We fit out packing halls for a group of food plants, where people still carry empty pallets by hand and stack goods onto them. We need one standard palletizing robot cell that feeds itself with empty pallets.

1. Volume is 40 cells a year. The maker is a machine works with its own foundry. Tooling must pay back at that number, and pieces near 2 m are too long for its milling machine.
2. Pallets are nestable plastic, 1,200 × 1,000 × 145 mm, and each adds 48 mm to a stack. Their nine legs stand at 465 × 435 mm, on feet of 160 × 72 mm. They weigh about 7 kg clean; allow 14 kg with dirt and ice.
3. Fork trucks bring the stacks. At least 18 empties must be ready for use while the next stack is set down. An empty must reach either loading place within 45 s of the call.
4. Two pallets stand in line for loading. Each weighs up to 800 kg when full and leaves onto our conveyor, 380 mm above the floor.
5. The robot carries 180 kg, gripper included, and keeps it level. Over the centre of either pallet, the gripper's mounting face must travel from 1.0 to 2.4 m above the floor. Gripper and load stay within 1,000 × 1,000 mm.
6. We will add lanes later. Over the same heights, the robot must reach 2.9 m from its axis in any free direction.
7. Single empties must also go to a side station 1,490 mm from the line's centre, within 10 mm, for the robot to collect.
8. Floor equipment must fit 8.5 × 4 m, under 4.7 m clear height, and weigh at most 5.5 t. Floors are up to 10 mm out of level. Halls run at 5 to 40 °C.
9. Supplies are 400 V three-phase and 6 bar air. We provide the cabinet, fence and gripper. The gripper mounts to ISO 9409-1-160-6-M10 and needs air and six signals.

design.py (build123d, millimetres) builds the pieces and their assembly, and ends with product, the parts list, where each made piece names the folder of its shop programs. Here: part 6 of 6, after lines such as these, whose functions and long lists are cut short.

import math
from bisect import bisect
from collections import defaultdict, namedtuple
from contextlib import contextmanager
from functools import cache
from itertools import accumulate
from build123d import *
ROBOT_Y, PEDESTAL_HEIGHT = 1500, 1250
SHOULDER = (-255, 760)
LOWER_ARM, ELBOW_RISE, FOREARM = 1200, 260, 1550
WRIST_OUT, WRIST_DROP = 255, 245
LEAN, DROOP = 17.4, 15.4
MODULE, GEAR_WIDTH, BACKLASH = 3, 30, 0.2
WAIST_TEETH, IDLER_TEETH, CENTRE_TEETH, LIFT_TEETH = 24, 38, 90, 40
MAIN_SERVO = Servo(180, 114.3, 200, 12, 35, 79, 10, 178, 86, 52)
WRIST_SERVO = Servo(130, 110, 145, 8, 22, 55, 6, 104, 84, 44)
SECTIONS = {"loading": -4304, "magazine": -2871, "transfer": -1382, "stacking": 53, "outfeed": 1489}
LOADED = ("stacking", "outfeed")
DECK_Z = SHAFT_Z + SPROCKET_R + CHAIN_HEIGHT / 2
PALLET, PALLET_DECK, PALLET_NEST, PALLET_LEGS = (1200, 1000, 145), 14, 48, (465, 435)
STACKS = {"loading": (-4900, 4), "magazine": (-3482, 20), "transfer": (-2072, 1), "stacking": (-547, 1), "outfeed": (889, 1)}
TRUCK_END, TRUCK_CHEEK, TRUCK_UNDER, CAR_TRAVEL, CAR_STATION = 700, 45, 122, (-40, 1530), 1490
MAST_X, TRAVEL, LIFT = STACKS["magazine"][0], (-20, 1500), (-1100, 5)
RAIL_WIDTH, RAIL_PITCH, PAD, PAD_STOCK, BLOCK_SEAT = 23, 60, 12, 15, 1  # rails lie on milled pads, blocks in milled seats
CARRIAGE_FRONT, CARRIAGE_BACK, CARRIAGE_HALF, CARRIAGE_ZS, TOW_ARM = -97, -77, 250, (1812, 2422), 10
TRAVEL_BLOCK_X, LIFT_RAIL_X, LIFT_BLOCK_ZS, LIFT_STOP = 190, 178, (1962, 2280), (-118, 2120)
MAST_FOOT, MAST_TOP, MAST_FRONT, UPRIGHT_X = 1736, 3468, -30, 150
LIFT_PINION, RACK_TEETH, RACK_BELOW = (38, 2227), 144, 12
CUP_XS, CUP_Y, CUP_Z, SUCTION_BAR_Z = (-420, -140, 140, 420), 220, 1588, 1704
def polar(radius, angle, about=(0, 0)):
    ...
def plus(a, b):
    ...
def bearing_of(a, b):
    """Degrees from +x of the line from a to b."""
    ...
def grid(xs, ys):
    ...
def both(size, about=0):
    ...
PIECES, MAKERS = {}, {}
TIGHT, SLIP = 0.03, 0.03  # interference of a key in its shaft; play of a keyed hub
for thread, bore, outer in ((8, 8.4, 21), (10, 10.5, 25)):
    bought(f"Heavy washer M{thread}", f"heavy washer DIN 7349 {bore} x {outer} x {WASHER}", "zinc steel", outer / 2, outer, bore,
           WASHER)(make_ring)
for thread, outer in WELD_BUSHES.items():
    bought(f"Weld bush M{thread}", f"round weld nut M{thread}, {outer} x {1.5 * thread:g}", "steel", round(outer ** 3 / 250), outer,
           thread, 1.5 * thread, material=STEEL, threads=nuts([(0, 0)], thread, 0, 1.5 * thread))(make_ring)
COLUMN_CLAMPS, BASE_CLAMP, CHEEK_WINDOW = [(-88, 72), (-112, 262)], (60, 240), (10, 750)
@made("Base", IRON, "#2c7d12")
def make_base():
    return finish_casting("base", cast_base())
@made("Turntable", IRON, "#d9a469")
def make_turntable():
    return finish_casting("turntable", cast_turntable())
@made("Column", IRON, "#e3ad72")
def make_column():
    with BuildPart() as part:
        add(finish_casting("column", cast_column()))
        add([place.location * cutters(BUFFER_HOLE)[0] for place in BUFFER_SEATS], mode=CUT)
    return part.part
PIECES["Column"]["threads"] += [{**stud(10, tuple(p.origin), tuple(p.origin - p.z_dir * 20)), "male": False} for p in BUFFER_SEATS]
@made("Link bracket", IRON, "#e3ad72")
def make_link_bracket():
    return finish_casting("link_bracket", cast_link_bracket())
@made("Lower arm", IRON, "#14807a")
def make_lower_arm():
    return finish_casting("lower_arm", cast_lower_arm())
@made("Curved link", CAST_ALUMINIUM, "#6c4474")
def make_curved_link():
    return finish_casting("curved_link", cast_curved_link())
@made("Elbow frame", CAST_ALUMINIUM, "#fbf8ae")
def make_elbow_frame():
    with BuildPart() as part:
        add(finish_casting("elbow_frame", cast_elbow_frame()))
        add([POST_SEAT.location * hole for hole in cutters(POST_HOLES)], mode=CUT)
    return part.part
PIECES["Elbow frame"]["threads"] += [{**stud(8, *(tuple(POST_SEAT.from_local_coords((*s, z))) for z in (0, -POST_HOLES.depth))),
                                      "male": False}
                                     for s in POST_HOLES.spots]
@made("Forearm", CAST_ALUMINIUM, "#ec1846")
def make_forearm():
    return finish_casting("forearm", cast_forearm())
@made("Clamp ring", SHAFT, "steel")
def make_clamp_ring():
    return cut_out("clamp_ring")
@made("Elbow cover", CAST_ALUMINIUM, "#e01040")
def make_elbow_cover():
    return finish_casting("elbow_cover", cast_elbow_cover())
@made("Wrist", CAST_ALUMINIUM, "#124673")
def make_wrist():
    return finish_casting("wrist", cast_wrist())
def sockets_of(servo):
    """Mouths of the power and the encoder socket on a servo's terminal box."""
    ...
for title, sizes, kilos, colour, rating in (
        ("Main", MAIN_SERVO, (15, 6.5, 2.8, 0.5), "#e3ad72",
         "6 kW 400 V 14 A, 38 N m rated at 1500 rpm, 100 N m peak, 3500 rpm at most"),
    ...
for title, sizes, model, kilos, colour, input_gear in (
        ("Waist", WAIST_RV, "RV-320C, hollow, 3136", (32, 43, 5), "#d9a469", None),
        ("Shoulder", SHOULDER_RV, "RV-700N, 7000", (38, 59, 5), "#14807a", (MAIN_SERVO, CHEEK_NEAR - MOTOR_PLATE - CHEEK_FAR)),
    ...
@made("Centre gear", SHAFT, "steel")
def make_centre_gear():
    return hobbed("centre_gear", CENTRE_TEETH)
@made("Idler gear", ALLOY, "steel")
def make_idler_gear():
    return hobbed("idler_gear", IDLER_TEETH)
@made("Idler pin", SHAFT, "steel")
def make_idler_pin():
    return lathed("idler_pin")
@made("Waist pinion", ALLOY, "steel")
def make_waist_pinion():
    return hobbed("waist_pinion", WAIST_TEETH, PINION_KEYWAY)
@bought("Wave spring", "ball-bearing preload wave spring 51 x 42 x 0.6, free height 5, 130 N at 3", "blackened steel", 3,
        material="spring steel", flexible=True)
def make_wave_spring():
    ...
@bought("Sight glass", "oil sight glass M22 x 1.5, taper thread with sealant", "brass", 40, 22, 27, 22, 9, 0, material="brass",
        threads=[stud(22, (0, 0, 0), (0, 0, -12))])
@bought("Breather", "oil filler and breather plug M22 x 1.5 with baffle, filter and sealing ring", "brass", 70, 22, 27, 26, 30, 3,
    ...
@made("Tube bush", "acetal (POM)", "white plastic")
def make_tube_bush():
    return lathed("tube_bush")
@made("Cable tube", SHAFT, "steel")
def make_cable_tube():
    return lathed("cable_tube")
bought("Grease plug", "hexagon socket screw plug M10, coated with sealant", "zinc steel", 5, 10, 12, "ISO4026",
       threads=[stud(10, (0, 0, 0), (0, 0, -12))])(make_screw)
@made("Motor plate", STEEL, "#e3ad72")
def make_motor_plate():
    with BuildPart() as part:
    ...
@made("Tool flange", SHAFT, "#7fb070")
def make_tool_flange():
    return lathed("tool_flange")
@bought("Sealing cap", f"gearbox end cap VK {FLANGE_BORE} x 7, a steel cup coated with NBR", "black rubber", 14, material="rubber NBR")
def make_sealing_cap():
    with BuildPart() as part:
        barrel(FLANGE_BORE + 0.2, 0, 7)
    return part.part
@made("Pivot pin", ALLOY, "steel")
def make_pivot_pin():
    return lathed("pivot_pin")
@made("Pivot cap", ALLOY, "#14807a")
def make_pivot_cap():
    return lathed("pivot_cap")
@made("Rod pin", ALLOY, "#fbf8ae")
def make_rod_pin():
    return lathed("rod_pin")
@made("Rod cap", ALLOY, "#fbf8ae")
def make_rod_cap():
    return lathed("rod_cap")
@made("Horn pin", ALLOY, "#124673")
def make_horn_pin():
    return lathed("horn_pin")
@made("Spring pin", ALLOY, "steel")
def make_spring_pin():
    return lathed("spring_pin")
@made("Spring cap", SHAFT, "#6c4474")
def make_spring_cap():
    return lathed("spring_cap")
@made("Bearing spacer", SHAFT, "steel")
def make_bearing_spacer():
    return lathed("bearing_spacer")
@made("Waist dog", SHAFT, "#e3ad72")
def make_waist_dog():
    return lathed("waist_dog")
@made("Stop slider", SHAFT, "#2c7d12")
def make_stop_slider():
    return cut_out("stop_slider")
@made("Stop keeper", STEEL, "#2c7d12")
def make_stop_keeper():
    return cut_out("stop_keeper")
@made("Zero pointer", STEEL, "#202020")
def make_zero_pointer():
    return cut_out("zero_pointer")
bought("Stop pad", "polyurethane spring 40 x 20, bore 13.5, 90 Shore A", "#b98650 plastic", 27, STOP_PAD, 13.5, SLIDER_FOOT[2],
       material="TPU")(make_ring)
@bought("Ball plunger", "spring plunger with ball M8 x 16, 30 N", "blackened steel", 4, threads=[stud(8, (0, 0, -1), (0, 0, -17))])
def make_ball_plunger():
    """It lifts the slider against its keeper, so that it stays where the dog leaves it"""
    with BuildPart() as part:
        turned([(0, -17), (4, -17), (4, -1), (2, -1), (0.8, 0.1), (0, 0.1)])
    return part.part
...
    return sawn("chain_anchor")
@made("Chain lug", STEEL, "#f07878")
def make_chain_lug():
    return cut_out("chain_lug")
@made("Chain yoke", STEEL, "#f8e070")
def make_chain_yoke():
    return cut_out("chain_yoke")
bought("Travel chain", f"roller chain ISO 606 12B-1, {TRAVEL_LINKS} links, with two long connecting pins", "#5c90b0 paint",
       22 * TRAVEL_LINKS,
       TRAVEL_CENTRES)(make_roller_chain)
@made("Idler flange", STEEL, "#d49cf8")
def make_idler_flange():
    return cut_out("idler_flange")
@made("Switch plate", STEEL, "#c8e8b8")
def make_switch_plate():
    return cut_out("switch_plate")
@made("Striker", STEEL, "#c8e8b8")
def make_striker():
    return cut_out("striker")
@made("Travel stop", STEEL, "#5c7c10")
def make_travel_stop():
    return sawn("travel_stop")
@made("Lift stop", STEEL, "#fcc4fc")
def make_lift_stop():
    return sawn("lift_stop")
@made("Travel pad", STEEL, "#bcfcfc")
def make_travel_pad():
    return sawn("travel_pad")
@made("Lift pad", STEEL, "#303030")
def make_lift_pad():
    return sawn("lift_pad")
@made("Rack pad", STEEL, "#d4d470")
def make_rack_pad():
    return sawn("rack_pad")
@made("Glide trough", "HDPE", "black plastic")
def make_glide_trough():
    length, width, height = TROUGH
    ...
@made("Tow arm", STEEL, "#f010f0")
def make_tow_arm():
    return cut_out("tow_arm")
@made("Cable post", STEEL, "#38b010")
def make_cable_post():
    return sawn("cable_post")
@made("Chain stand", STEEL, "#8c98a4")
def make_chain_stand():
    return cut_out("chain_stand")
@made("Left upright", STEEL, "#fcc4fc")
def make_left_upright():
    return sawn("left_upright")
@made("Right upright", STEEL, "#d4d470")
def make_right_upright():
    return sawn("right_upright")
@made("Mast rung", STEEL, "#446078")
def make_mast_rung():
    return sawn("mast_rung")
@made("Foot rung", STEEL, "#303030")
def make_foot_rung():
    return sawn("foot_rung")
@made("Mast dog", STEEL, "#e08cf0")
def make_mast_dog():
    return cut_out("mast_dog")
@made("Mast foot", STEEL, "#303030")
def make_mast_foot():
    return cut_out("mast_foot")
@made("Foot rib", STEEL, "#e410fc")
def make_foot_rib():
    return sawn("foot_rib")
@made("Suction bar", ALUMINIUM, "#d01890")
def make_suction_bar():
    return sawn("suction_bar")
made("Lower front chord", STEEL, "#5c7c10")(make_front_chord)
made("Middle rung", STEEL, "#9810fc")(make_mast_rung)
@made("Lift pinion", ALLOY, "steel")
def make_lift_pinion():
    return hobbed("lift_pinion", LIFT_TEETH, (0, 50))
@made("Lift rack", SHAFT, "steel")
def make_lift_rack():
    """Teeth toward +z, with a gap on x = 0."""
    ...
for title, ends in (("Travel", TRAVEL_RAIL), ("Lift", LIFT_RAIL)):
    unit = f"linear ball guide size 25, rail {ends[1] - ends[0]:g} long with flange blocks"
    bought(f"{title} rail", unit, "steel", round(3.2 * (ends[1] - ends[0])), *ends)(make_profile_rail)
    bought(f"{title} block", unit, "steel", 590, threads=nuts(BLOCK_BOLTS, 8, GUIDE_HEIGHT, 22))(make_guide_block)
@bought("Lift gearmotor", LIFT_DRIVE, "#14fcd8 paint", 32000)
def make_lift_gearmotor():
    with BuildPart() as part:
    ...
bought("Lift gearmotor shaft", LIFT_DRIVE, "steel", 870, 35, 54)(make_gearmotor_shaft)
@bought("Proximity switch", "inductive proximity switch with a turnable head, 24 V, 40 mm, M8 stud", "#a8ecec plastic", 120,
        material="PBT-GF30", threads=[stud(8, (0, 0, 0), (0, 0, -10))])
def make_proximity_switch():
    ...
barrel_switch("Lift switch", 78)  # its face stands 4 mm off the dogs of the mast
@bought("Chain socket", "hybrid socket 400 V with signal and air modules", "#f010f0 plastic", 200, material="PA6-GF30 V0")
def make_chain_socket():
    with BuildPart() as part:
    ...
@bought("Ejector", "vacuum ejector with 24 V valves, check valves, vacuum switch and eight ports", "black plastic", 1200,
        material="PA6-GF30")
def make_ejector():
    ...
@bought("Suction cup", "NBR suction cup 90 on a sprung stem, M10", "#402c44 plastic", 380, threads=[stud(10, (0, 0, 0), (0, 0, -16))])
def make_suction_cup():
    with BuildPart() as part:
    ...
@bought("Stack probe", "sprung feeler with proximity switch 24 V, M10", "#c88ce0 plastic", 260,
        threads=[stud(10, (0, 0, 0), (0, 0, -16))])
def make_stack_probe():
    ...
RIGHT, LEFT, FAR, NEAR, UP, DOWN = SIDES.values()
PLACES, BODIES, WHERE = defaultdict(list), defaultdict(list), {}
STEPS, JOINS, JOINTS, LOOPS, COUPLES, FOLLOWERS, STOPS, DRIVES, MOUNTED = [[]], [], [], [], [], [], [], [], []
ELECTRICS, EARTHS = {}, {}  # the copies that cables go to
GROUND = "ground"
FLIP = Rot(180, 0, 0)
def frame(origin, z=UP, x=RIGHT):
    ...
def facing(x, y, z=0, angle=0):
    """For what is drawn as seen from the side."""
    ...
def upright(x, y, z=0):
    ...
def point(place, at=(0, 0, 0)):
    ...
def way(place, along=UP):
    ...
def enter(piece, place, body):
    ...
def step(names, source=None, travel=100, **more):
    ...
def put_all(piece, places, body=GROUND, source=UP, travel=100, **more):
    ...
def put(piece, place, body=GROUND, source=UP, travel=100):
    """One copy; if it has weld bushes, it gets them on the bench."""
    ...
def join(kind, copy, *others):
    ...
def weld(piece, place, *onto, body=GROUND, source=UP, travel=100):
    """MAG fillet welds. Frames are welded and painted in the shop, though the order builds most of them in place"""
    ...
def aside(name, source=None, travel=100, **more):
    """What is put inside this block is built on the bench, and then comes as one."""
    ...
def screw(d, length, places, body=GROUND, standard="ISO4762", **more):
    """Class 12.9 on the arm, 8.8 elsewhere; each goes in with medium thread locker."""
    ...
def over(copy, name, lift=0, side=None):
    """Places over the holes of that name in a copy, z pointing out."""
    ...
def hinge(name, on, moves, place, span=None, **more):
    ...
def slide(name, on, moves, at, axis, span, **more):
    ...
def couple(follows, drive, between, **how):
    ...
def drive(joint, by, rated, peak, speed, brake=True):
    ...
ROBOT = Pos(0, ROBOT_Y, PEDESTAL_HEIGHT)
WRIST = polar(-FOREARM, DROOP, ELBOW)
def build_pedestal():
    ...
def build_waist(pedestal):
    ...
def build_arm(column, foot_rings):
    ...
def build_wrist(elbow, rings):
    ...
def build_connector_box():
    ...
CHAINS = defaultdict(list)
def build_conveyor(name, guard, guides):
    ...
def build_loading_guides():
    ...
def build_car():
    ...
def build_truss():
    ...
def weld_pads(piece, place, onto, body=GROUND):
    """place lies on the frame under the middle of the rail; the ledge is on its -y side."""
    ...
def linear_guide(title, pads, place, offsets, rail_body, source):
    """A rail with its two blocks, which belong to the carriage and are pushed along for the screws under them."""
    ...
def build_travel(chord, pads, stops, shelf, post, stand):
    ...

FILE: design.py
def build_mast(carriage, arm, stop):
    at = facing(MAST_X + LIFT_PINION[0], CARRIAGE_FRONT, LIFT_PINION[1])
    with aside("lift motor", path=[[0, -60, 0], [0, 0, -12], [220, 0, 0], [0, -600, 0]]):
        motor = step([enter("Lift gearmotor", at, "carriage"), enter("Lift gearmotor shaft", at, "lift motor")])
        small = put("Lift pinion", at * Pos(0, 0, -54), "lift motor", FAR)
        screw(8, 12, over(small, "set screw", -0.5 - SLIP / 2), "lift motor", "ISO4026")
    screw(10, 30, over(carriage, "motor screws", 14), "carriage")
    buffers = [put("Gantry buffer", face, "carriage", way(face), 20)
               for face in (over(stop, "buffers")[0], over(stop, "buffers", -STOP_BLOCK)[0] * FLIP)]
    put("Switch plate", facing(MAST_X, CARRIAGE_FRONT), "carriage", NEAR, 20)
    ELECTRICS["lift"] = put_all("Lift switch", over(carriage, "switches", SWITCH_PLATE), "carriage", NEAR, 80)
    with aside("mast", FAR, 400):
        foot = put("Mast foot", Pos(MAST_X, 0, MAST_FOOT - 12), "mast", None)
        uprights = [weld(piece, upright(x, 0), foot, body="mast")
                    for piece, x in zip(("Left upright", "Right upright"), both(UPRIGHT_X, MAST_X))]
        for piece, z in (("Foot rung", MAST_FOOT + 40), ("Middle rung", 2600), ("Mast rung", MAST_TOP - 50)):
            weld(piece, Pos(MAST_X, 0, z), *uprights, body="mast", source=FAR)
        for x, onto in zip(both(UPRIGHT_X, MAST_X), uprights):
            for out in (NEAR, FAR):
                weld("Foot rib", frame((x, 0, MAST_FOOT + 25), UP, out), foot, onto, body="mast", source=out, travel=250)
        for z in (LIFT_SWITCHES[0][1], 3240):  # mast up, mast down
            weld("Mast dog", facing(MAST_X + UPRIGHT_X + 50, -12, z), uprights[1], body="mast", source=RIGHT)
        stops = [weld("Lift stop", frame((MAST_X + LIFT_STOP[0], MAST_FRONT, z), UP, NEAR), uprights[0], body="mast", source=NEAR)
                 for z in MAST_STOPS]
        rails, rack_x = both(LIFT_RAIL_X, MAST_X), MAST_X + RACK_X + RACK_HEIGHT / 2 - MODULE
        pads = [weld_pads("Lift pad", frame((x, MAST_FRONT, sum(LIFT_RAIL) / 2), NEAR, along), onto, "mast")
                for x, along, onto in zip(rails, (UP, DOWN), uprights)]
        weld_pads("Rack pad", frame((rack_x, MAST_FRONT, LIFT_PINION[1] + sum(RACK_ENDS) / 2), NEAR, UP), uprights[1], "mast")
        for x, pad in zip(rails, pads):
            linear_guide("Lift", pad, frame((x, MAST_FRONT - PAD, 0), NEAR, UP), LIFT_BLOCK_ZS, "mast", NEAR)
        rack = put("Lift rack", upright(rack_x, MAST_FRONT - PAD - RACK_WIDTH / 2, LIFT_PINION[1]), "mast", NEAR)
        screw(8, 35, over(rack, "screws"), "mast")
        put("Mast towing bracket", over(uprights[0], "clamp")[0], "mast", LEFT)
        screw(6, 12, over(uprights[0], "towing screws", 5.8), "mast")
        put("Branch clamp", over(uprights[0], "clamp")[0], "mast", LEFT)
        put("Ejector", WHERE[foot] * FLIP, "mast", DOWN)
        screw(6, 16, over(foot, "ejector screws", 6), "mast")
        bars = put_all("Suction bar", [Pos(MAST_X, y, SUCTION_BAR_Z) for y in both(CUP_Y)], "mast", DOWN)
        screw(8, 25, [place for bar in bars for place in over(bar, "plate screws", 12)], "mast")
        put_all("Suction cup", [place * Rot(0, 0, turn) for bar, turn in zip(bars, (180, 0))
                                for place in over(bar, "cups and probe")[:4]], "mast", DOWN)
        put("Stack probe", over(bars[0], "cups and probe")[4], "mast", DOWN)
    screw(8, 30, over(carriage, "lift block screws"), "carriage")
    put("Mast energy chain", frame(plus(MAST_BEND, (MAST_X, 0, 0)), FAR, UP), "carriage", FAR)
    screw(6, 20, over(arm, "chain screws"), "carriage")
    slide("lift", "carriage", "mast", (MAST_X + LIFT_RAIL_X, MAST_FRONT - PAD - 15, LIFT_BLOCK_ZS[1]), UP, LIFT,
          after={"travel": STACKS["transfer"][0] - MAST_X})
    STOPS.extend({"joint": "lift", "at": at, "between": list(pair)} for at, pair in zip(LIFT, zip(stops, buffers)))
    hinge("lift motor", "carriage", "lift motor", at * Pos(0, 0, 30))
    couple("lift motor", "lift", [small, rack], ratio=360 / (RACK_PITCH * LIFT_TEETH))
    drive("lift", motor, 3200, 6400, 400)


def load_pallets():
    for name, (x, count) in STACKS.items():
        under = CHAINS[name]
        for k in range(count):
            under = [join("rests", put("Pallet", Pos(x, 0, DECK_Z + k * PALLET_NEST), "car" if name == "transfer" else GROUND), *under)]


def build_cell():
    BODIES[GROUND] = []
    build_wrist(*build_arm(*build_waist(build_pedestal())))
    build_connector_box()
    build_conveyor("loading", "Chain guard", ())
    build_conveyor("magazine", "Chain guard", ["Side guide"] * 2)
    for name in LOADED:
        build_conveyor(name, "Long chain guard", ["Side guide"] * 2)
    build_car()
    build_loading_guides()
    build_mast(*build_travel(*build_truss()))
    load_pallets()


def copies(piece):
    shape = MAKERS[piece]()
    return [place * shape for place in PLACES[piece]]


# ---------------------------------------------------------------- wiring
# The control cabinet, its feeders to the sockets and boxes, and the cell's fence are left out. The cabinet has the main switch and a fuse
#   for each rail and drive, and each drive trips on its motor's overload. Chains, rack and arm run open, guarded by the fence alone: the
#   stop circuit, with the fence's door switches, opens the contactors of all drives and drops the brakes.
# Earth: each motor has a PE core; those of the arm meet on a bar in its base, which the power socket's leading contact feeds. The pedestal,
#   the gantry, each conveyor and the car have a bond of their own.
# Rails: 400 V 3-phase from the servo drives (14 A waist, shoulder, elbow; 5 A flange) and from the inverters of the geared
#   motors (1.5 to 3.4 A); 24 V for the brakes (1 A each, fused singly at 2 A); a separate 24 V for valves and sensors, each branch of
#   0.14 or 0.25 mm2 behind its own 2 A fuse; 5 V 1 A for the encoders; 6 bar air.
# Arm: windings and brakes <- power socket; encoders <- encoder board (back-up cell) <- signal socket -> waist limit switch;
#   tool outlet on the wrist <- tool socket and air inlet.
# Conveyors, car and gantry travel: motors, brakes and sensors <- the socket box of that unit; the car's box <- its energy chain.
# Gantry lift: motor, brake, encoder, end switches, ejector and stack probe <- chain socket, through the energy chains.
HARNESSES = []
PHASES = (("U", "black"), ("V", "brown"), ("W", "grey"), ("PE", "green-yellow"))
BRAKE = (("BRAKE+", "red"), ("BRAKE-", "blue"))
# Each servo has one PUR-sheathed 600/1000 V torsion cable for windings and brake. Its jacket ends inside the base, where its screen goes
# to the earth bar; the encoders' screens go to their board. A screen is listed as its cable's last core
SERVO_CABLES = {MAIN_SERVO: ("4x4+2x0.75 screened robot cable", 12.8), WRIST_SERVO: ("7x0.75 screened robot cable", 8.6)}


def harness(name, ends, runs, holds=None, **more):
    HARNESSES.append({"name": name, "ends": ends, "holds": holds or {}, "runs": runs, **more})


def plug(copy, kind, at, out, **more):
    """An end on a copy, given in the copy's own axes."""
    turned_words = {word: way(WHERE[copy], more[word]) for word in ("row", "exit") if word in more}
    return {"on": copy, "by": kind, "at": point(WHERE[copy], at), "out": way(WHERE[copy], out), **more, **turned_words}


def grip_of(copy, along=RIGHT):
    return {"by": copy, "at": point(WHERE[copy], (0, 0, CLAMPS[copy.rpartition("-")[0]][1])), "along": way(WHERE[copy], along)}


def cable(kind, start, end, cores, first=1):
    """Cores are (net, colour, amps); they take the pins from first on at the start, and from 1 on at the end."""
    return {"kind": kind, "from": start, "to": end,
            "cores": [[net, str(first + k), str(1 + k), colour, amps] for k, (net, colour, amps) in enumerate(cores)]}


def motor_cores(name, amps, brake=False):
    return [(f"{name} {net}", colour, amps * (net != "PE")) for net, colour in PHASES] + [(f"{name} {net}", colour, 1)
                                                                                          for net, colour in BRAKE] * brake


def sensor_cores(*signals):
    return [("+24V", "brown", 0.2), ("0V", "blue", 0.2),
            *((net, colour, 0.05) for net, colour in zip(signals, ("black", "white", "grey", "pink", "violet", "orange")))]


def on_robot(*spots):
    return [point(ROBOT, spot) for spot in spots]


def on_copy(copy, *spots):
    return [point(WHERE[copy], spot) for spot in spots]


def wire_arm():
    servos = {"J1": ("Main servo stator-1", MAIN_SERVO), "J2": ("Main servo stator-2", MAIN_SERVO),
              "J3": ("Main servo stator-3", MAIN_SERVO), "J4": ("Wrist servo stator-1", WRIST_SERVO)}
    modules = [(x, y) for y in (-37, -22, -7, 8) for x in (-10, 0, 10)] + grid((-10.5, -3.5, 3.5, 10.5), (19, 26))

    def socket(copy, contacts, **more):
        middle = [sum(values) / len(contacts) for values in zip(*contacts.values())]
        return plug(copy, "screw", (*middle, -14), DOWN, fitted_in_place=True, **more,
                    pins={str(pin): point(WHERE[copy], (*spot, -14)) for pin, spot in contacts.items()})

    ends = {"power": socket("Power socket-1", {**dict(enumerate(modules, 1)), "PE": (0, 48)}, amps=40, mm2=10),
            "earth": plug("Earth bar-1", "screw", (0, -5, 5), NEAR, row=RIGHT, pitch=8, fitted_in_place=True),
            "box": {"by": "strip", "at": point(ROBOT, (265, 0, 115)), "along": (0.6, -0.8, 0)},
            "tool in": plug("Tool socket-1", "solder", (0, 0, -10), DOWN, row=FAR, pitch=1.4, fitted_in_place=True),
            "air in": plug("Air inlet-1", "fitting", (0, 0, -10), DOWN),
            "tool": plug("Tool outlet-1", "M12 8", (-9, -16, 16), NEAR, keyed="by a label"),
            "air": plug("Tool outlet-1", "fitting", (9, -16, 16), NEAR)}
    wires = [["PE", "power.PE", "earth.9", "6 mm2 flex 600 V green-yellow"]]
    cables = [{"kind": "PU hose 8x6", "d": 8, "from": "air in", "to": "air"},
              cable("8x0.25 robot cable", "tool in", "tool", sensor_cores(*(f"TOOL {k}" for k in range(1, 7))))]
    for k, (axis, (copy, sizes)) in enumerate(servos.items()):
        large = sizes is MAIN_SERVO
        out, angled = RIGHT if large else LEFT, {"exit": FAR} if axis in ("J1", "J2") else {}
        ends[f"{axis} motor"] = plug(copy, "M23 7" if large else "M17 7", sockets_of(sizes)[0], out, **angled)
        ends[f"{axis} encoder"] = plug(copy, "M12 8", sockets_of(sizes)[1], out, **angled)
        ends[axis] = {"board": "Encoder board-1", "ref": axis, "keyed": "by the length of its lead and a numbered sleeve"}
        sources = [*(f"power.{3 * k + pin}" for pin in (1, 2, 3)), f"earth.{k + 1}", *(f"power.{2 * k + pin}" for pin in (13, 14)),
                   f"earth.{k + 5}"]
        mm2 = [4 if large else 0.75] * 4 + [0.75] * 3
        cores = [*motor_cores(axis, 14 if large else 5, True), (f"{axis} SCREEN", "white", 0)]
        wires += [[net, source, f"box.{pin}", f"{size} mm2 flex 600 V {colour}", amps]
                  for pin, (source, size, (net, colour, amps)) in enumerate(zip(sources, mm2, cores), 7 * k + 1)]
        kind, d = SERVO_CABLES[sizes]
        cables.append({**cable(kind, "box", f"{axis} motor",
                               [(net, f"{colour} {size} mm2", amps) for size, (net, colour, amps) in zip(mm2, cores)], 7 * k + 1), "d": d})
        cables.append(cable("7x0.14 screened robot cable", axis, f"{axis} encoder",
                            [("VENC", "red", 0.1), ("GND", "black", 0.1), ("VBAT", "pink", 0.01), ("GND", "grey", 0.01),
                             (f"{axis}_A", "green", 0.02), (f"{axis}_B", "yellow", 0.02), ("SCREEN", "white", 0)]))
    holds = {"base": grip_of("Base clamp-1", LEFT), "trunk": grip_of("Trunk clamp-1"),
             "deck": grip_of("Arm clamp-1"), "column": grip_of("Arm clamp-2"), "arm foot": grip_of("Arm clamp-3"),
             "arm head": grip_of("Arm clamp-4"),
             "elbow": grip_of("Elbow clamp-1", LEFT), "post": grip_of("Small clamp-3", LEFT),
             "forearm root": grip_of("Small clamp-1", LEFT),
             "forearm tip": grip_of("Small clamp-2", LEFT), "wrist": grip_of("Small clamp-4", LEFT),
             "J1 fork": {"at": point(ROBOT, (175, -240, 715)), "along": NEAR},
             "J2 fork": {"at": point(ROBOT, (-215, -290, 640)), "along": LEFT}}
    window = [(CHEEK_WINDOW[0], y, CHEEK_WINDOW[1]) for y in (-70, -130)]
    # The trunk lies in a loose half loop in the base before it rises, so that more than a metre of it shares the waist's twist.
    sleeved = [["box", 335, "base"],
               ["base", 1170, *on_robot((-80, 250, 105), (-180, 150, 60), (-150, 30, 50), (-45, 0, 105), (0, 0, 220), (0, 0, 480)),
                "trunk"],
               ["trunk", 470, *on_robot(*(plus(p, (9, 0, 0)) for p in window), (100, -165, 745), (168, -200, 725)), "J1 fork"],
               ["trunk", 555, *on_robot(*(plus(p, (-9, 0, 0)) for p in window), (-60, -190, 715), (-130, -280, 645)), "J2 fork"],
               ["trunk", 600, *on_robot((85, 5, 700), (168, 20, 612), (85, 42, 526), (-20, 46, 515)), "deck", 200, "column"],
               ["column", 725, *on_robot((-150, 400, 560), (-260, 390, 740), (-320, 320, 920)), "arm foot"],
               ["arm foot", 825, *on_copy("Lower arm-1", (420, 105, -80), (520, 100, -40), (780, 75, -30), (870, 65, -65)), "arm head"],
               ["arm head", 690, *on_copy("Elbow frame-1", (0, -300, -210), (170, -250, -250)), "elbow"],
               ["elbow", 370, *on_copy("Elbow frame-1", (275, 130, -140), (275, 235, -65)), "post"],
               ["post", 1060, *on_copy("Elbow frame-1", (60, 300, 20), (-60, 260, 90), (-210, 40, 92), (-230, -60, 95)), "forearm root"],
               ["forearm root", 965,
                *on_copy("Forearm-1", (-560, 70, -42), (-660, 30, -5), (-780, 14, 0), (-900, 24, -5), (-1100, 55, -42)), "forearm tip"],
               ["forearm tip", 515, *on_copy("Wrist-1", (130, 120, -130), (-30, 100, -200)), "wrist"]]
    tails = [*(["box", 210, end] for end in (*servos, "tool in", "air in")),
             {"via": ["box", 210, "power"], "cover": "ties"}, {"via": ["box", 230, "earth"], "cover": "ties"},
             ["wrist", 165, "tool"], ["wrist", 165, "air"]]
    for axis, (fork, length) in zip(servos, (("J1 fork", 140), ("J2 fork", 140), ("elbow", 200), ("wrist", 180))):
        tails += [{"via": [fork, length, f"{axis} motor"], "cover": "grey braid"}, [fork, length + 15, f"{axis} encoder"]]
    harness("Arm", ends, [*({"via": run, "cover": "grey braid"} for run in sleeved), *tails], holds, wires=wires, cables=cables,
            after=ELECTRICS["arm"])

    nets = ["+5V", "GND", *(f"{axis}_{line}" for axis in servos for line in "AB")]
    contacts = dict(enumerate(grid((-9, 0, 9), [7 * row - 24.5 for row in range(8)]), 1))

    def signal_pins(first, count):
        return socket("Signal socket-1", {pin: contacts[pin] for pin in range(first, first + count)})

    harness("Signals", {"socket": signal_pins(1, len(nets)), "board": {"board": "Encoder board-1", "ref": "J5"}},
            [{"via": ["socket", 100, "board"], "cover": "twisted"}],
            wires=[[net, f"socket.{k}", f"board.{k}", "AWG24 " + ("red", "black", "green", "yellow")[k - 1 if k < 3 else 3 - k % 2],
                    0.4 if k < 3 else 0.02]
                   for k, net in enumerate(nets, 1)], after=ELECTRICS["arm"])
    harness("Waist limit switch", {"socket": signal_pins(22, 3), "switch": plug("Waist switch-1", "lead", (0, 0, 12), UP)},
            [["switch", 905, *on_robot((-280, -20, 90), (0, -130, 50), (300, -45, 60)), "socket"]],
            cables=[cable("3x0.25 cable", "socket", "switch", sensor_cores("WAIST LIMIT"), 22)], after=ELECTRICS["arm"])


def wire_earths():
    for name, copy in EARTHS.items():
        size = copy.split()[1][:2]
        floor, out, lug, length = ((0, 150, -6), NEAR, FAR, 143) if size == "M8" else ((0, -93, 90), DOWN, NEAR, 150)
        harness(f"{name} earth bond", {"cabinet": {"by": "open", "at": point(WHERE[copy], floor), "out": out},
                                       "stud": plug(copy, f"ring {size}", (0, 0, 0), lug, row=UP)},
                [["cabinet", length, "stud"]],
                wires=[["PE", "cabinet.1", "stud.1", f"{10 if size == 'M8' else 6} mm2 flex green-yellow"]], after=copy)


def lead(name, start, end, kind, cores, length, *points, **more):
    """One cable between two units."""
    harness(name, {"box": start, "unit": end}, [["box", length, *points, "unit"]], cables=[cable(kind, "box", "unit", cores)], **more)


def gland(motor, side, level=-32):
    return plug(motor, "lead", (124 * side, level, 270), UP)


def wire_conveyor(name):
    box, motor, sensor = ELECTRICS[name]
    heavy, x0 = motor.startswith("Heavy"), SECTIONS[name]
    socket, *run = ((-58, 22, 52), 565, [x0 - 300, 170, 272]) if name == "transfer" else ((-58, -12, 44), 330 if heavy else 565)
    lead(f"{name} motor", plug(box, "M12 power 4", socket, LEFT), gland(motor, -1 if heavy else 1), "4x1.5 cable",
         motor_cores(name, 2.6 if heavy else 1.9), *run, after=box)
    lead(f"{name} sensor", plug(box, "M12 4", (-58, 24, 24), LEFT), plug(sensor, "lead", (0, 14, 26), FAR), "3x0.25 cable",
         sensor_cores("PALLET"), 150, after=sensor)


def wire_light_barrier():
    floor = {"by": "open", "at": [*point(WHERE["Photo eye-1"], (0, -60, 0))[:2], 4], "out": UP}
    lead("Light barrier", floor, plug("Photo eye-1", "lead", (0, -16, 92), NEAR), "3x0.25 cable", sensor_cores("BEAM"), 595)


def wire_car():
    """Sheathed chain cables, made for a radius of five diameters, and an earth bond to the car's frame."""
    box, (towed, motor, bond), fixed = ELECTRICS["transfer"][0], ELECTRICS["car"], ELECTRICS["track"]
    cables, first, car = [], 1, motor_cores("car", 1.5, True)
    for kind, cores in (("4x0.75 robot cable", car[:4]), ("4x0.75 robot cable", motor_cores("transfer", 1.9)),
                        ("5x0.34 robot cable", [*car[4:], *sensor_cores("PALLET")])):
        cables.append({"kind": kind, "from": "floor", "to": "box",
                       "cores": [[net, str(pin), str(pin), colour, amps] for pin, (net, colour, amps) in enumerate(cores, first)]})
        first += len(cores)
    harness("Car supply", {"floor": {"by": "open", "at": on_copy(fixed, (120, 0, 14))[0], "out": NEAR, "row": RIGHT},
                           "box": plug(box, "mould", (40, -38, 8), NEAR), "stud": plug(bond, "ring M6", (0, 0, 0), LEFT, row=UP)},
            [["floor", 125, "fixed"], {"via": ["fixed", 1040, plus(CAR_BEND, (0, -CAR_CHAIN[0], 0)), "towed"], "chain": True},
             {"via": ["towed", 210, [CAR_X + 15, 350, 105], "fork"], "cover": "sleeve"},
             {"via": ["fork", 290, [CAR_X + 290, 390, 185], "box"], "cover": "sleeve"}, ["fork", 235, "stud"]],
            {"fixed": grip_of(fixed, LEFT), "towed": grip_of(towed), "fork": {"at": [CAR_X + 130, 400, 150], "along": RIGHT}}, after=box,
            cables=cables, wires=[["PE", f"floor.{first}", "stud.1", "6 mm2 flex green-yellow"]])
    lead("Car motor", plug(box, "lead", (54, -38, 8), NEAR), plug(motor, "M17 6", (98, 0, 210), UP), "6x0.75 cable",
         motor_cores("car", 1.5, True), 525, after=box)
    for name in ("car home", "car out"):
        for job, switch in zip(CAR_SWITCHES, ELECTRICS[name]):
            lead(f"{name} {job} switch", {"by": "open", "at": [*point(WHERE[switch], (0, 0, 45))[:2], 4], "out": UP},
                 plug(switch, "lead", (0, 0, 12), UP), "3x0.25 cable", sensor_cores(f"{name} {job}".upper()), 220, after=switch)


def wire_travel():
    box, motor, switches = ELECTRICS["travel"]
    lead("Travel motor", plug(box, "M17 6", (-30, 0, 64), UP), gland(motor, 1, -14), "6x0.75 cable", motor_cores("travel", 1.9, True),
         530)
    lead("Travel encoder", plug(box, "M12 8", (20, 0, 64), UP), gland(motor, 1, -50), "6x0.14 screened cable",
         sensor_cores("A", "/A", "B", "/B"), 560)
    ends, cables = {}, []
    for k, (name, switch) in enumerate(zip(("start", "home", "end"), switches)):
        ends[f"{name} port"], ends[name] = plug(box, "M12 4", (58, 26 * k - 26, 40), RIGHT, keyed="by a label"), plug(switch, "lead",
                                                                                                                      (0, 20, 7), FAR)
        cables.append(cable("3x0.25 cable", f"{name} port", name, sensor_cores(name.upper())))
    clips = {f"clip {k}": grip_of(f"Sensor clamp-{k}") for k in (1, 2, 3)}
    harness("Start switch", {k: ends.pop(k) for k in ("start port", "start")}, [["start port", 155, "start"]], cables=cables[:1])
    harness("Travel switches", ends, [["home port", 410, "clip 1", 290, "home"],
                                      ["end port", 410, "clip 1", 711, "clip 2", 711, "clip 3", 300, "end"]], clips, cables=cables[1:])


def wire_lift():
    lift, switches = "Lift gearmotor-1", ELECTRICS["lift"]
    ends = {"socket": plug("Chain socket-1", "lead", (22, 0, 17), RIGHT, row=FAR),
            "motor": plug(lift, "M17 6", (-135, -18, 205), LEFT), "encoder": plug(lift, "M12 8", (-135, -18, 250), LEFT),
            "up": plug(switches[0], "lead", (0, 0, 12), UP), "down": plug(switches[1], "lead", (0, 0, 12), UP),
            "valves": plug("Ejector-1", "M12 5", (-100, -12, 22), LEFT), "air": plug("Ejector-1", "fitting", (-100, 12, 22), LEFT),
            "probe": plug("Stack probe-1", "lead", (0, -20, 8), NEAR)}
    cables, first = [{"kind": "PU hose 6x4", "d": 6, "from": "socket", "to": "air"}], 1
    for kind, end, cores in (("6x0.75 robot cable", "motor", motor_cores("lift", 3.4, True)),
                             ("6x0.14 screened robot cable", "encoder", sensor_cores("A", "/A", "B", "/B")),
                             ("3x0.25 robot cable", "up", sensor_cores("UP")), ("3x0.25 robot cable", "down", sensor_cores("DOWN")),
                             ("5x0.25 robot cable", "valves", sensor_cores("SUCK", "BLOW", "HELD")),
                             ("3x0.25 robot cable", "probe", sensor_cores("STACK"))):
        cables.append(cable(kind, "socket", end, cores, first))
        first += len(cores)
    holds = {"tow": grip_of("Tow clamp-1"), "turn": grip_of("Gantry clamp-1"), "arm": grip_of("Gantry clamp-2"),
             "plate": grip_of("Branch clamp-1"),
             "rise": grip_of("Mast clamp-1", LEFT), "mast": grip_of("Branch clamp-2")}
    under = on_copy("Carriage plate-1", (-70, 2116, 36), (130, 2100, 36))
    loop = on_copy("Tow clamp-1", (-45, 0, 60), (-64, 0, 20), (-45, 0, -22))
    dip = on_copy("Tow arm-1", (-530, 2270, -32), (-480, 2234, -46), (-432, 2266, -62))
    edge = on_copy("Mast foot-1", (-258, 6, 15), (-215, -4, -22))
    runs = [{"via": ["socket", 2970, plus(TOP_BEND, (TOP_CHAIN[0], 0, 0)), "tow"], "chain": True},
            {"via": ["tow", 215, *loop, "turn", 165, "arm", 255, *dip, "rise"], "cover": "grey braid"},
            {"via": ["arm", 410, "plate"], "cover": "grey braid"},
            ["plate", 230, "motor"], ["plate", 280, "encoder"], ["plate", 535, *under, "up"], ["plate", 555, *under, "down"],
            {"via": ["rise", 2130, plus(MAST_BEND, (MAST_X, 0, MAST_CHAIN[0])), "mast"], "chain": True},
            ["mast", 200, *edge, "valves"], ["mast", 270, *edge, "air"], ["mast", 285, "probe"]]
    harness("Gantry", ends, runs, holds, cables=cables, after="Mast energy chain-1")
    for k, (side, x) in enumerate(grid((1, -1), CUP_XS)):
        harness(f"Vacuum hose {k + 1}", {"ejector": plug("Ejector-1", "fitting", (x / 5, 26 * side, 28), (0, side, 0)),
                                         "cup": plug(f"Suction cup-{k + 1}", "fitting", (0, 32, 6), FAR)},
                [["ejector", 415 if abs(x) > 200 else 215, "cup"]],
                cables=[{"kind": "PU hose 6x4", "d": 6, "from": "ejector", "to": "cup"}], after="Stack probe-1")


def wire_cell():
    wire_arm()
    for name in SECTIONS:
        wire_conveyor(name)
    wire_light_barrier()
    wire_car()
    wire_travel()
    wire_lift()
    wire_earths()


def reach_for(x, y, z, turn=0):
    swing = (bearing_of((0, ROBOT_Y), (x, y))) % 360 - 180
    wrist = (WRIST_OUT - math.hypot(x, y - ROBOT_Y), z - PEDESTAL_HEIGHT + WRIST_DROP - ELBOW_RISE)
    span = math.dist(SHOULDER, wrist)
    lower = bearing_of(SHOULDER, wrist) % 360 - math.degrees(math.acos((LOWER_ARM ** 2 + span ** 2 - FOREARM ** 2) / (2 * LOWER_ARM * span)))
    droop = bearing_of(wrist, polar(LOWER_ARM, lower, SHOULDER))
    return {axis: round(angle, 1)
            for axis, angle in (("waist", swing), ("shoulder", lower - 90 + LEAN), ("elbow", droop - DROOP), ("flange", turn - swing))}


STACK_TOP = DECK_Z + PALLET[2] + (STACKS["magazine"][1] - 1) * PALLET_NEST
PICK, PLACE = (STACKS["transfer"][0], CAR_STATION), (STACKS["stacking"][0], 0)
SHOW = [{"move": move, "seconds": seconds} for seconds, move in (
    (1.3, {**reach_for(*PICK, 1800), "car": CAR_STATION, "lift": STACK_TOP - CUP_Z}),
    (0.7, {**reach_for(*PICK, 1000), "lift": 0}),
    (0.9, {**reach_for(-1500, ROBOT_Y, 2700), "travel": PICK[0] - MAST_X}),
    (1.0, {**reach_for(-1200, 700, 2700, 45), "car": 0}),
    (0.7, {"lift": DECK_Z + PALLET[2] - CUP_Z}),
    (0.6, {"lift": 0}),
    (0.9, {**reach_for(*PLACE, 2700, 90), "travel": 0}),
    (0.9, reach_for(*PLACE, 1000, 90)),
    (0.9, {**reach_for(*PLACE, 2700, 90), **dict.fromkeys(SECTIONS, 270)}),
    (0.9, dict.fromkeys(("waist", "shoulder", "elbow", "flange"), 0)))]

if __name__ == "__main__":
    build_cell()
    wire_cell()
    assembly = Compound(children=[
        *copies("Floor plate"),  # Floor plate
        *copies("Pedestal foot"),  # Pedestal foot
        *copies("Pedestal leg"),  # Pedestal leg
        *copies("Pedestal gusset"),  # Pedestal gusset
        *copies("Pedestal brace"),  # Pedestal brace
        *copies("Pedestal beam"),  # Pedestal beam
        *copies("Pedestal top"),  # Pedestal top
        *copies("Pedestal anchor"),  # Pedestal anchor
        *copies("Earth lock washer M8"),  # Earth lock washer M8
        *copies("Screw M8x10"),  # Screw M8x10
        *copies("Dowel 16x50"),  # Dowel 16x50
        *copies("Base"),  # Base
        *copies("Cable tube"),  # Cable tube
        *copies("Tube bush"),  # Tube bush
        *copies("Waist reducer case"),  # Waist reducer case
        *copies("Waist reducer carrier"),  # Waist reducer carrier
        *copies("Screw M16x65"),  # Screw M16x65
        *copies("Drain pipe"),  # Drain pipe
        *copies("Waist switch"),  # Waist switch
        *copies("Base clamp"),  # Base clamp
        *copies("Earth bar"),  # Earth bar
        *copies("Screw M5x20"),  # Screw M5x20
        *copies("Screw M20x60"),  # Screw M20x60
        *copies("Stop pad"),  # Stop pad
        *copies("Stop slider"),  # Stop slider
        *copies("Ball plunger"),  # Ball plunger
        *copies("Stop keeper"),  # Stop keeper
        *copies("Screw M8x30"),  # Screw M8x30
        *copies("Zero pointer"),  # Zero pointer
        *copies("Screw M5x12"),  # Screw M5x12
        *copies("Turntable"),  # Turntable
        *copies("Waist dog"),  # Waist dog
        *copies("Sight glass"),  # Sight glass
        *copies("Wave spring"),  # Wave spring
        *copies("Pinion bearing outer"),  # Pinion bearing outer
        *copies("Pinion bearing inner"),  # Pinion bearing inner
        *copies("Screw M12x60"),  # Screw M12x60
        *copies("Waist reducer input"),  # Waist reducer input
        *copies("Centre gear"),  # Centre gear
        *copies("Screw M8x45"),  # Screw M8x45
        *copies("Waist pinion"),  # Waist pinion
        *copies("Diamond pin 12x30"),  # Diamond pin 12x30
        *copies("Dowel 12x30"),  # Dowel 12x30
        *copies("Column"),  # Column
        *copies("Lip seal 120"),  # Lip seal 120
        *copies("Idler pin"),  # Idler pin
        *copies("Idler gear"),  # Idler gear
        *copies("Rod bearing outer"),  # Rod bearing outer
        *copies("Rod bearing inner"),  # Rod bearing inner
        *copies("Circlip"),  # Circlip
        *copies("End washer"),  # End washer
        *copies("Screw M10x25"),  # Screw M10x25
        *copies("Cheek grommet"),  # Cheek grommet
        *copies("Arm clamp"),  # Arm clamp
        *copies("Link bracket"),  # Link bracket
        *copies("Pivot bearing outer"),  # Pivot bearing outer
        *copies("Pivot bearing inner"),  # Pivot bearing inner
        *copies("Lip seal 80"),  # Lip seal 80
        *copies("Bearing spacer"),  # Bearing spacer
        *copies("Trunk clamp"),  # Trunk clamp
        *copies("Spring pin"),  # Spring pin
        *copies("Screw M16x60"),  # Screw M16x60
        *copies("Main servo stator"),  # Main servo stator
        *copies("Main servo rotor"),  # Main servo rotor
        *copies("Main servo brake"),  # Main servo brake
        *copies("Main servo encoder"),  # Main servo encoder
        *copies("Screw M12x35"),  # Screw M12x35
        *copies("Set screw M8x10"),  # Set screw M8x10
        *copies("Grease plug"),  # Grease plug
        *copies("Breather"),  # Breather
        *copies("Shoulder buffer"),  # Shoulder buffer
        *copies("Lower arm"),  # Lower arm
        *copies("Window trim"),  # Window trim
        *copies("Shoulder reducer case"),  # Shoulder reducer case
        *copies("Shoulder reducer carrier"),  # Shoulder reducer carrier
        *copies("Screw M16x70"),  # Screw M16x70
        *copies("Motor plate"),  # Motor plate
        *copies("Screw M10x30"),  # Screw M10x30
        *copies("Shoulder reducer input"),  # Shoulder reducer input
        *copies("Elbow frame"),  # Elbow frame
        *copies("Pivot cap"),  # Pivot cap
        *copies("Pivot pin"),  # Pivot pin
        *copies("Screw M8x20"),  # Screw M8x20
        *copies("Curved link"),  # Curved link
        *copies("Link cap"),  # Link cap
        *copies("Gas spring rod"),  # Gas spring rod
        *copies("Bellows"),  # Bellows
        *copies("Gas spring barrel"),  # Gas spring barrel
        *copies("Spring cap"),  # Spring cap
        *copies("Elbow reducer case"),  # Elbow reducer case
        *copies("Elbow reducer carrier"),  # Elbow reducer carrier

        *copies("Screw M12x65"),  # Screw M12x65
        *copies("Elbow reducer input"),  # Elbow reducer input
        *copies("Forearm"),  # Forearm
        *copies("Small clamp"),  # Small clamp
        *copies("Clamp ring"),  # Clamp ring
        *copies("Elbow cover"),  # Elbow cover
        *copies("Harness post"),  # Harness post
        *copies("Weld bush M8"),  # Weld bush M8
        *copies("Elbow clamp"),  # Elbow clamp
        *copies("Wrist"),  # Wrist
        *copies("Flange reducer case"),  # Flange reducer case
        *copies("Flange reducer carrier"),  # Flange reducer carrier
        *copies("Screw M8x55"),  # Screw M8x55
        *copies("Wrist servo stator"),  # Wrist servo stator
        *copies("Wrist servo rotor"),  # Wrist servo rotor
        *copies("Wrist servo brake"),  # Wrist servo brake
        *copies("Wrist servo encoder"),  # Wrist servo encoder
        *copies("Flange reducer input"),  # Flange reducer input
        *copies("Tool flange"),  # Tool flange
        *copies("Diamond pin 10x20"),  # Diamond pin 10x20
        *copies("Sealing cap"),  # Sealing cap
        *copies("Tool outlet"),  # Tool outlet
        *copies("Wrist cap"),  # Wrist cap
        *copies("Levelling rod"),  # Levelling rod
        *copies("Rod plug"),  # Rod plug
        *copies("Rod eye"),  # Rod eye
        *copies("Rod cap"),  # Rod cap
        *copies("Rod pin"),  # Rod pin
        *copies("Screw M10x45"),  # Screw M10x45
        *copies("Horn pin"),  # Horn pin
        *copies("Box lid"),  # Box lid
        *copies("Standoff"),  # Standoff
        *copies("Power socket"),  # Power socket
        *copies("Signal socket"),  # Signal socket
        *copies("Screw M4x10"),  # Screw M4x10
        *copies("Tool socket"),  # Tool socket
        *copies("Air inlet"),  # Air inlet
        *copies("Encoder board"),  # Encoder board
        *copies("Screw M3x8"),  # Screw M3x8
        *copies("Screw M6x12"),  # Screw M6x12
        *copies("Foot plate"),  # Foot plate
        *copies("Lower leg"),  # Lower leg
        *copies("Foot gusset"),  # Foot gusset
        *copies("Cross tie"),  # Cross tie
        *copies("Upper leg"),  # Upper leg
        *copies("Weld bush M10"),  # Weld bush M10
        *copies("Heavy washer M10"),  # Heavy washer M10
        *copies("Screw M10x20"),  # Screw M10x20
        *copies("Leg plate"),  # Leg plate
        *copies("Stretcher"),  # Stretcher
        *copies("Weld bush M6"),  # Weld bush M6
        *copies("Motor tray"),  # Motor tray
        *copies("Floor anchor"),  # Floor anchor
        *copies("Earth lock washer M6"),  # Earth lock washer M6
        *copies("Screw M6x10"),  # Screw M6x10
        *copies("Side beam"),  # Side beam
        *copies("Sensor tie"),  # Sensor tie
        *copies("Chain rail"),  # Chain rail
        *copies("Bracket pad"),  # Bracket pad
        *copies("Bearing arm"),  # Bearing arm
        *copies("Jack lug"),  # Jack lug
        *copies("Shaft bearing housing"),  # Shaft bearing housing
        *copies("Shaft bearing insert"),  # Shaft bearing insert
        *copies("Drive sprocket"),  # Drive sprocket
        *copies("Shaft sprocket"),  # Shaft sprocket
        *copies("Drive shaft"),  # Drive shaft
        *copies("Drive key"),  # Drive key
        *copies("Shaft key"),  # Shaft key
        *copies("Set screw M8x12"),  # Set screw M8x12
        *copies("Light gearmotor"),  # Light gearmotor
        *copies("Light gearmotor shaft"),  # Light gearmotor shaft
        *copies("Nut bar"),  # Nut bar
        *copies("Drive chain"),  # Drive chain
        *copies("Wear strip"),  # Wear strip
        *copies("Shoulder screw"),  # Shoulder screw
        *copies("Take-up plate"),  # Take-up plate
        *copies("Heavy washer M8"),  # Heavy washer M8
        *copies("Screw M8x25"),  # Screw M8x25
        *copies("Lock nut M8"),  # Lock nut M8
        *copies("Screw M8x40"),  # Screw M8x40
        *copies("Stub axle"),  # Stub axle
        *copies("Idler inner ring"),  # Idler inner ring
        *copies("Idler sprocket"),  # Idler sprocket
        *copies("Screw M12x30"),  # Screw M12x30
        *copies("Carrying chain"),  # Carrying chain
        *copies("Socket box"),  # Socket box
        *copies("Screw M6x16"),  # Screw M6x16
        *copies("Pallet sensor"),  # Pallet sensor
        *copies("Chain guard"),  # Chain guard
        *copies("Guide bracket"),  # Guide bracket
        *copies("Side guide"),  # Side guide
        *copies("Screw M6x20"),  # Screw M6x20
        *copies("Tail tie"),  # Tail tie
        *copies("Idler beam"),  # Idler beam
        *copies("Heavy gearmotor"),  # Heavy gearmotor
        *copies("Heavy gearmotor shaft"),  # Heavy gearmotor shaft
        *copies("Middle rail"),  # Middle rail
        *copies("Countersunk screw M6x30"),  # Countersunk screw M6x30
        *copies("Long chain guard"),  # Long chain guard
        *copies("Sleeper"),  # Sleeper
        *copies("Rail pad"),  # Rail pad
        *copies("Long floor anchor"),  # Long floor anchor
        *copies("Track rail"),  # Track rail
        *copies("Car stop"),  # Car stop
        *copies("Gantry buffer"),  # Gantry buffer
        *copies("Chain tray"),  # Chain tray
        *copies("Switch socket"),  # Switch socket
        *copies("Switch post"),  # Switch post
        *copies("Switch rail"),  # Switch rail
        *copies("Car switch"),  # Car switch
        *copies("Car energy chain"),  # Car energy chain
        *copies("Car clamp"),  # Car clamp
        *copies("Truck cheek"),  # Truck cheek
        *copies("Car beam"),  # Car beam
        *copies("Car gusset"),  # Car gusset
        *copies("Car towing bracket"),  # Car towing bracket
        *copies("Car motor plate"),  # Car motor plate
        *copies("Car side beam"),  # Car side beam
        *copies("Idle axle"),  # Idle axle
        *copies("Axle key"),  # Axle key
        *copies("Car wheel"),  # Car wheel
        *copies("Torque ring"),  # Torque ring
        *copies("Car gearmotor"),  # Car gearmotor
        *copies("Car gearmotor shaft"),  # Car gearmotor shaft
        *copies("Torque sleeve"),  # Torque sleeve
        *copies("Screw M10x60"),  # Screw M10x60
        *copies("Drive axle"),  # Drive axle
        *copies("Car dog"),  # Car dog
        *copies("Truck end"),  # Truck end
        *copies("Axle bearing housing"),  # Axle bearing housing
        *copies("Axle bearing insert"),  # Axle bearing insert
        *copies("Roller block"),  # Roller block
        *copies("Side roller"),  # Side roller
        *copies("Roller nut"),  # Roller nut
        *copies("Car drive chain"),  # Car drive chain
        *copies("Near car guide"),  # Near car guide
        *copies("Guide pad"),  # Guide pad
        *copies("Far car guide"),  # Far car guide
        *copies("Loading foot"),  # Loading foot
        *copies("Loading socket"),  # Loading socket
        *copies("Loading post"),  # Loading post
        *copies("Loading beam"),  # Loading beam
        *copies("Loading rib"),  # Loading rib
        *copies("Loading plate"),  # Loading plate
        *copies("Rod clamp"),  # Rod clamp
        *copies("Screw M5x30"),  # Screw M5x30
        *copies("Photo eye"),  # Photo eye
        *copies("Set screw M6x10"),  # Set screw M6x10
        *copies("Reflector"),  # Reflector
        *copies("Left foot"),  # Left foot
        *copies("Left post"),  # Left post
        *copies("Left gusset"),  # Left gusset
        *copies("Post cap"),  # Post cap
        *copies("Portal beam"),  # Portal beam
        *copies("Weld bush M12"),  # Weld bush M12
        *copies("Right foot"),  # Right foot
        *copies("Right post"),  # Right post
        *copies("Right gusset"),  # Right gusset
        *copies("Truss end"),  # Truss end
        *copies("Lower front chord"),  # Lower front chord
        *copies("Front chord"),  # Front chord
        *copies("Lower rail chord"),  # Lower rail chord
        *copies("Upper rail chord"),  # Upper rail chord
        *copies("Strut"),  # Strut
        *copies("Truss tie"),  # Truss tie
        *copies("Sensor clamp"),  # Sensor clamp
        *copies("Motor shelf"),  # Motor shelf
        *copies("Idler plate"),  # Idler plate
        *copies("Chain stand"),  # Chain stand
        *copies("Travel pad"),  # Travel pad
        *copies("Travel stop"),  # Travel stop
        *copies("Travel rail"),  # Travel rail
        *copies("Travel block"),  # Travel block
        *copies("Proximity switch"),  # Proximity switch
        *copies("Travel gearmotor"),  # Travel gearmotor
        *copies("Travel gearmotor shaft"),  # Travel gearmotor shaft
        *copies("Motor sprocket"),  # Motor sprocket
        *copies("Set screw M8x16"),  # Set screw M8x16
        *copies("Idler flange"),  # Idler flange
        *copies("Countersunk screw M12x30"),  # Countersunk screw M12x30
        *copies("Glide trough"),  # Glide trough
        *copies("Countersunk screw M5x12"),  # Countersunk screw M5x12
        *copies("Top energy chain"),  # Top energy chain
        *copies("Chain socket"),  # Chain socket
        *copies("Carriage plate"),  # Carriage plate
        *copies("Tow arm"),  # Tow arm
        *copies("Cable post"),  # Cable post
        *copies("Striker"),  # Striker
        *copies("Lift stop"),  # Lift stop
        *copies("Chain anchor"),  # Chain anchor
        *copies("Chain lug"),  # Chain lug
        *copies("Screw M8x35"),  # Screw M8x35
        *copies("Top towing bracket"),  # Top towing bracket
        *copies("Gantry clamp"),  # Gantry clamp
        *copies("Branch clamp"),  # Branch clamp
        *copies("Mast clamp"),  # Mast clamp
        *copies("Tow clamp"),  # Tow clamp
        *copies("Chain yoke"),  # Chain yoke
        *copies("Lock nut M6"),  # Lock nut M6
        *copies("Screw M6x70"),  # Screw M6x70
        *copies("Travel chain"),  # Travel chain
        *copies("Lift gearmotor"),  # Lift gearmotor
        *copies("Lift gearmotor shaft"),  # Lift gearmotor shaft
        *copies("Lift pinion"),  # Lift pinion
        *copies("Switch plate"),  # Switch plate
        *copies("Lift switch"),  # Lift switch
        *copies("Mast foot"),  # Mast foot
        *copies("Left upright"),  # Left upright
        *copies("Right upright"),  # Right upright
        *copies("Foot rung"),  # Foot rung
        *copies("Middle rung"),  # Middle rung
        *copies("Mast rung"),  # Mast rung
        *copies("Foot rib"),  # Foot rib
        *copies("Mast dog"),  # Mast dog
        *copies("Lift pad"),  # Lift pad
        *copies("Rack pad"),  # Rack pad
        *copies("Lift rail"),  # Lift rail
        *copies("Lift block"),  # Lift block
        *copies("Lift rack"),  # Lift rack
        *copies("Mast towing bracket"),  # Mast towing bracket
        *copies("Ejector"),  # Ejector
        *copies("Suction bar"),  # Suction bar
        *copies("Suction cup"),  # Suction cup
        *copies("Stack probe"),  # Stack probe
        *copies("Mast energy chain"),  # Mast energy chain
        *copies("Pallet"),  # Pallet
    ])
    product = {
        "name": "Palletizing cell with a four-axis arm, suction gantry and chain conveyors",
        "yearly": 40,
        "pieces": {name: PIECES[name] for name in PLACES},
        "bodies": BODIES, "joins": JOINS, "joints": JOINTS, "loops": LOOPS, "couples": COUPLES, "followers": FOLLOWERS,
        "stops": STOPS, "drives": DRIVES,
        "tools": [{"on": "Tool flange-1", "at": point(ROBOT, (WRIST[0] - WRIST_OUT, 0, WRIST[1] - WRIST_DROP)), "payload_kg": 180},
                  {"on": "Mast foot-1", "at": [MAST_X, 0, CUP_Z], "payload_kg": 14}],
        "harnesses": HARNESSES,
        "order": STEPS[0],
        "stands": False, "mounted": MOUNTED,
        "show": SHOW,
        "spec": {"grams": 4560000, "volts": 400},
    }
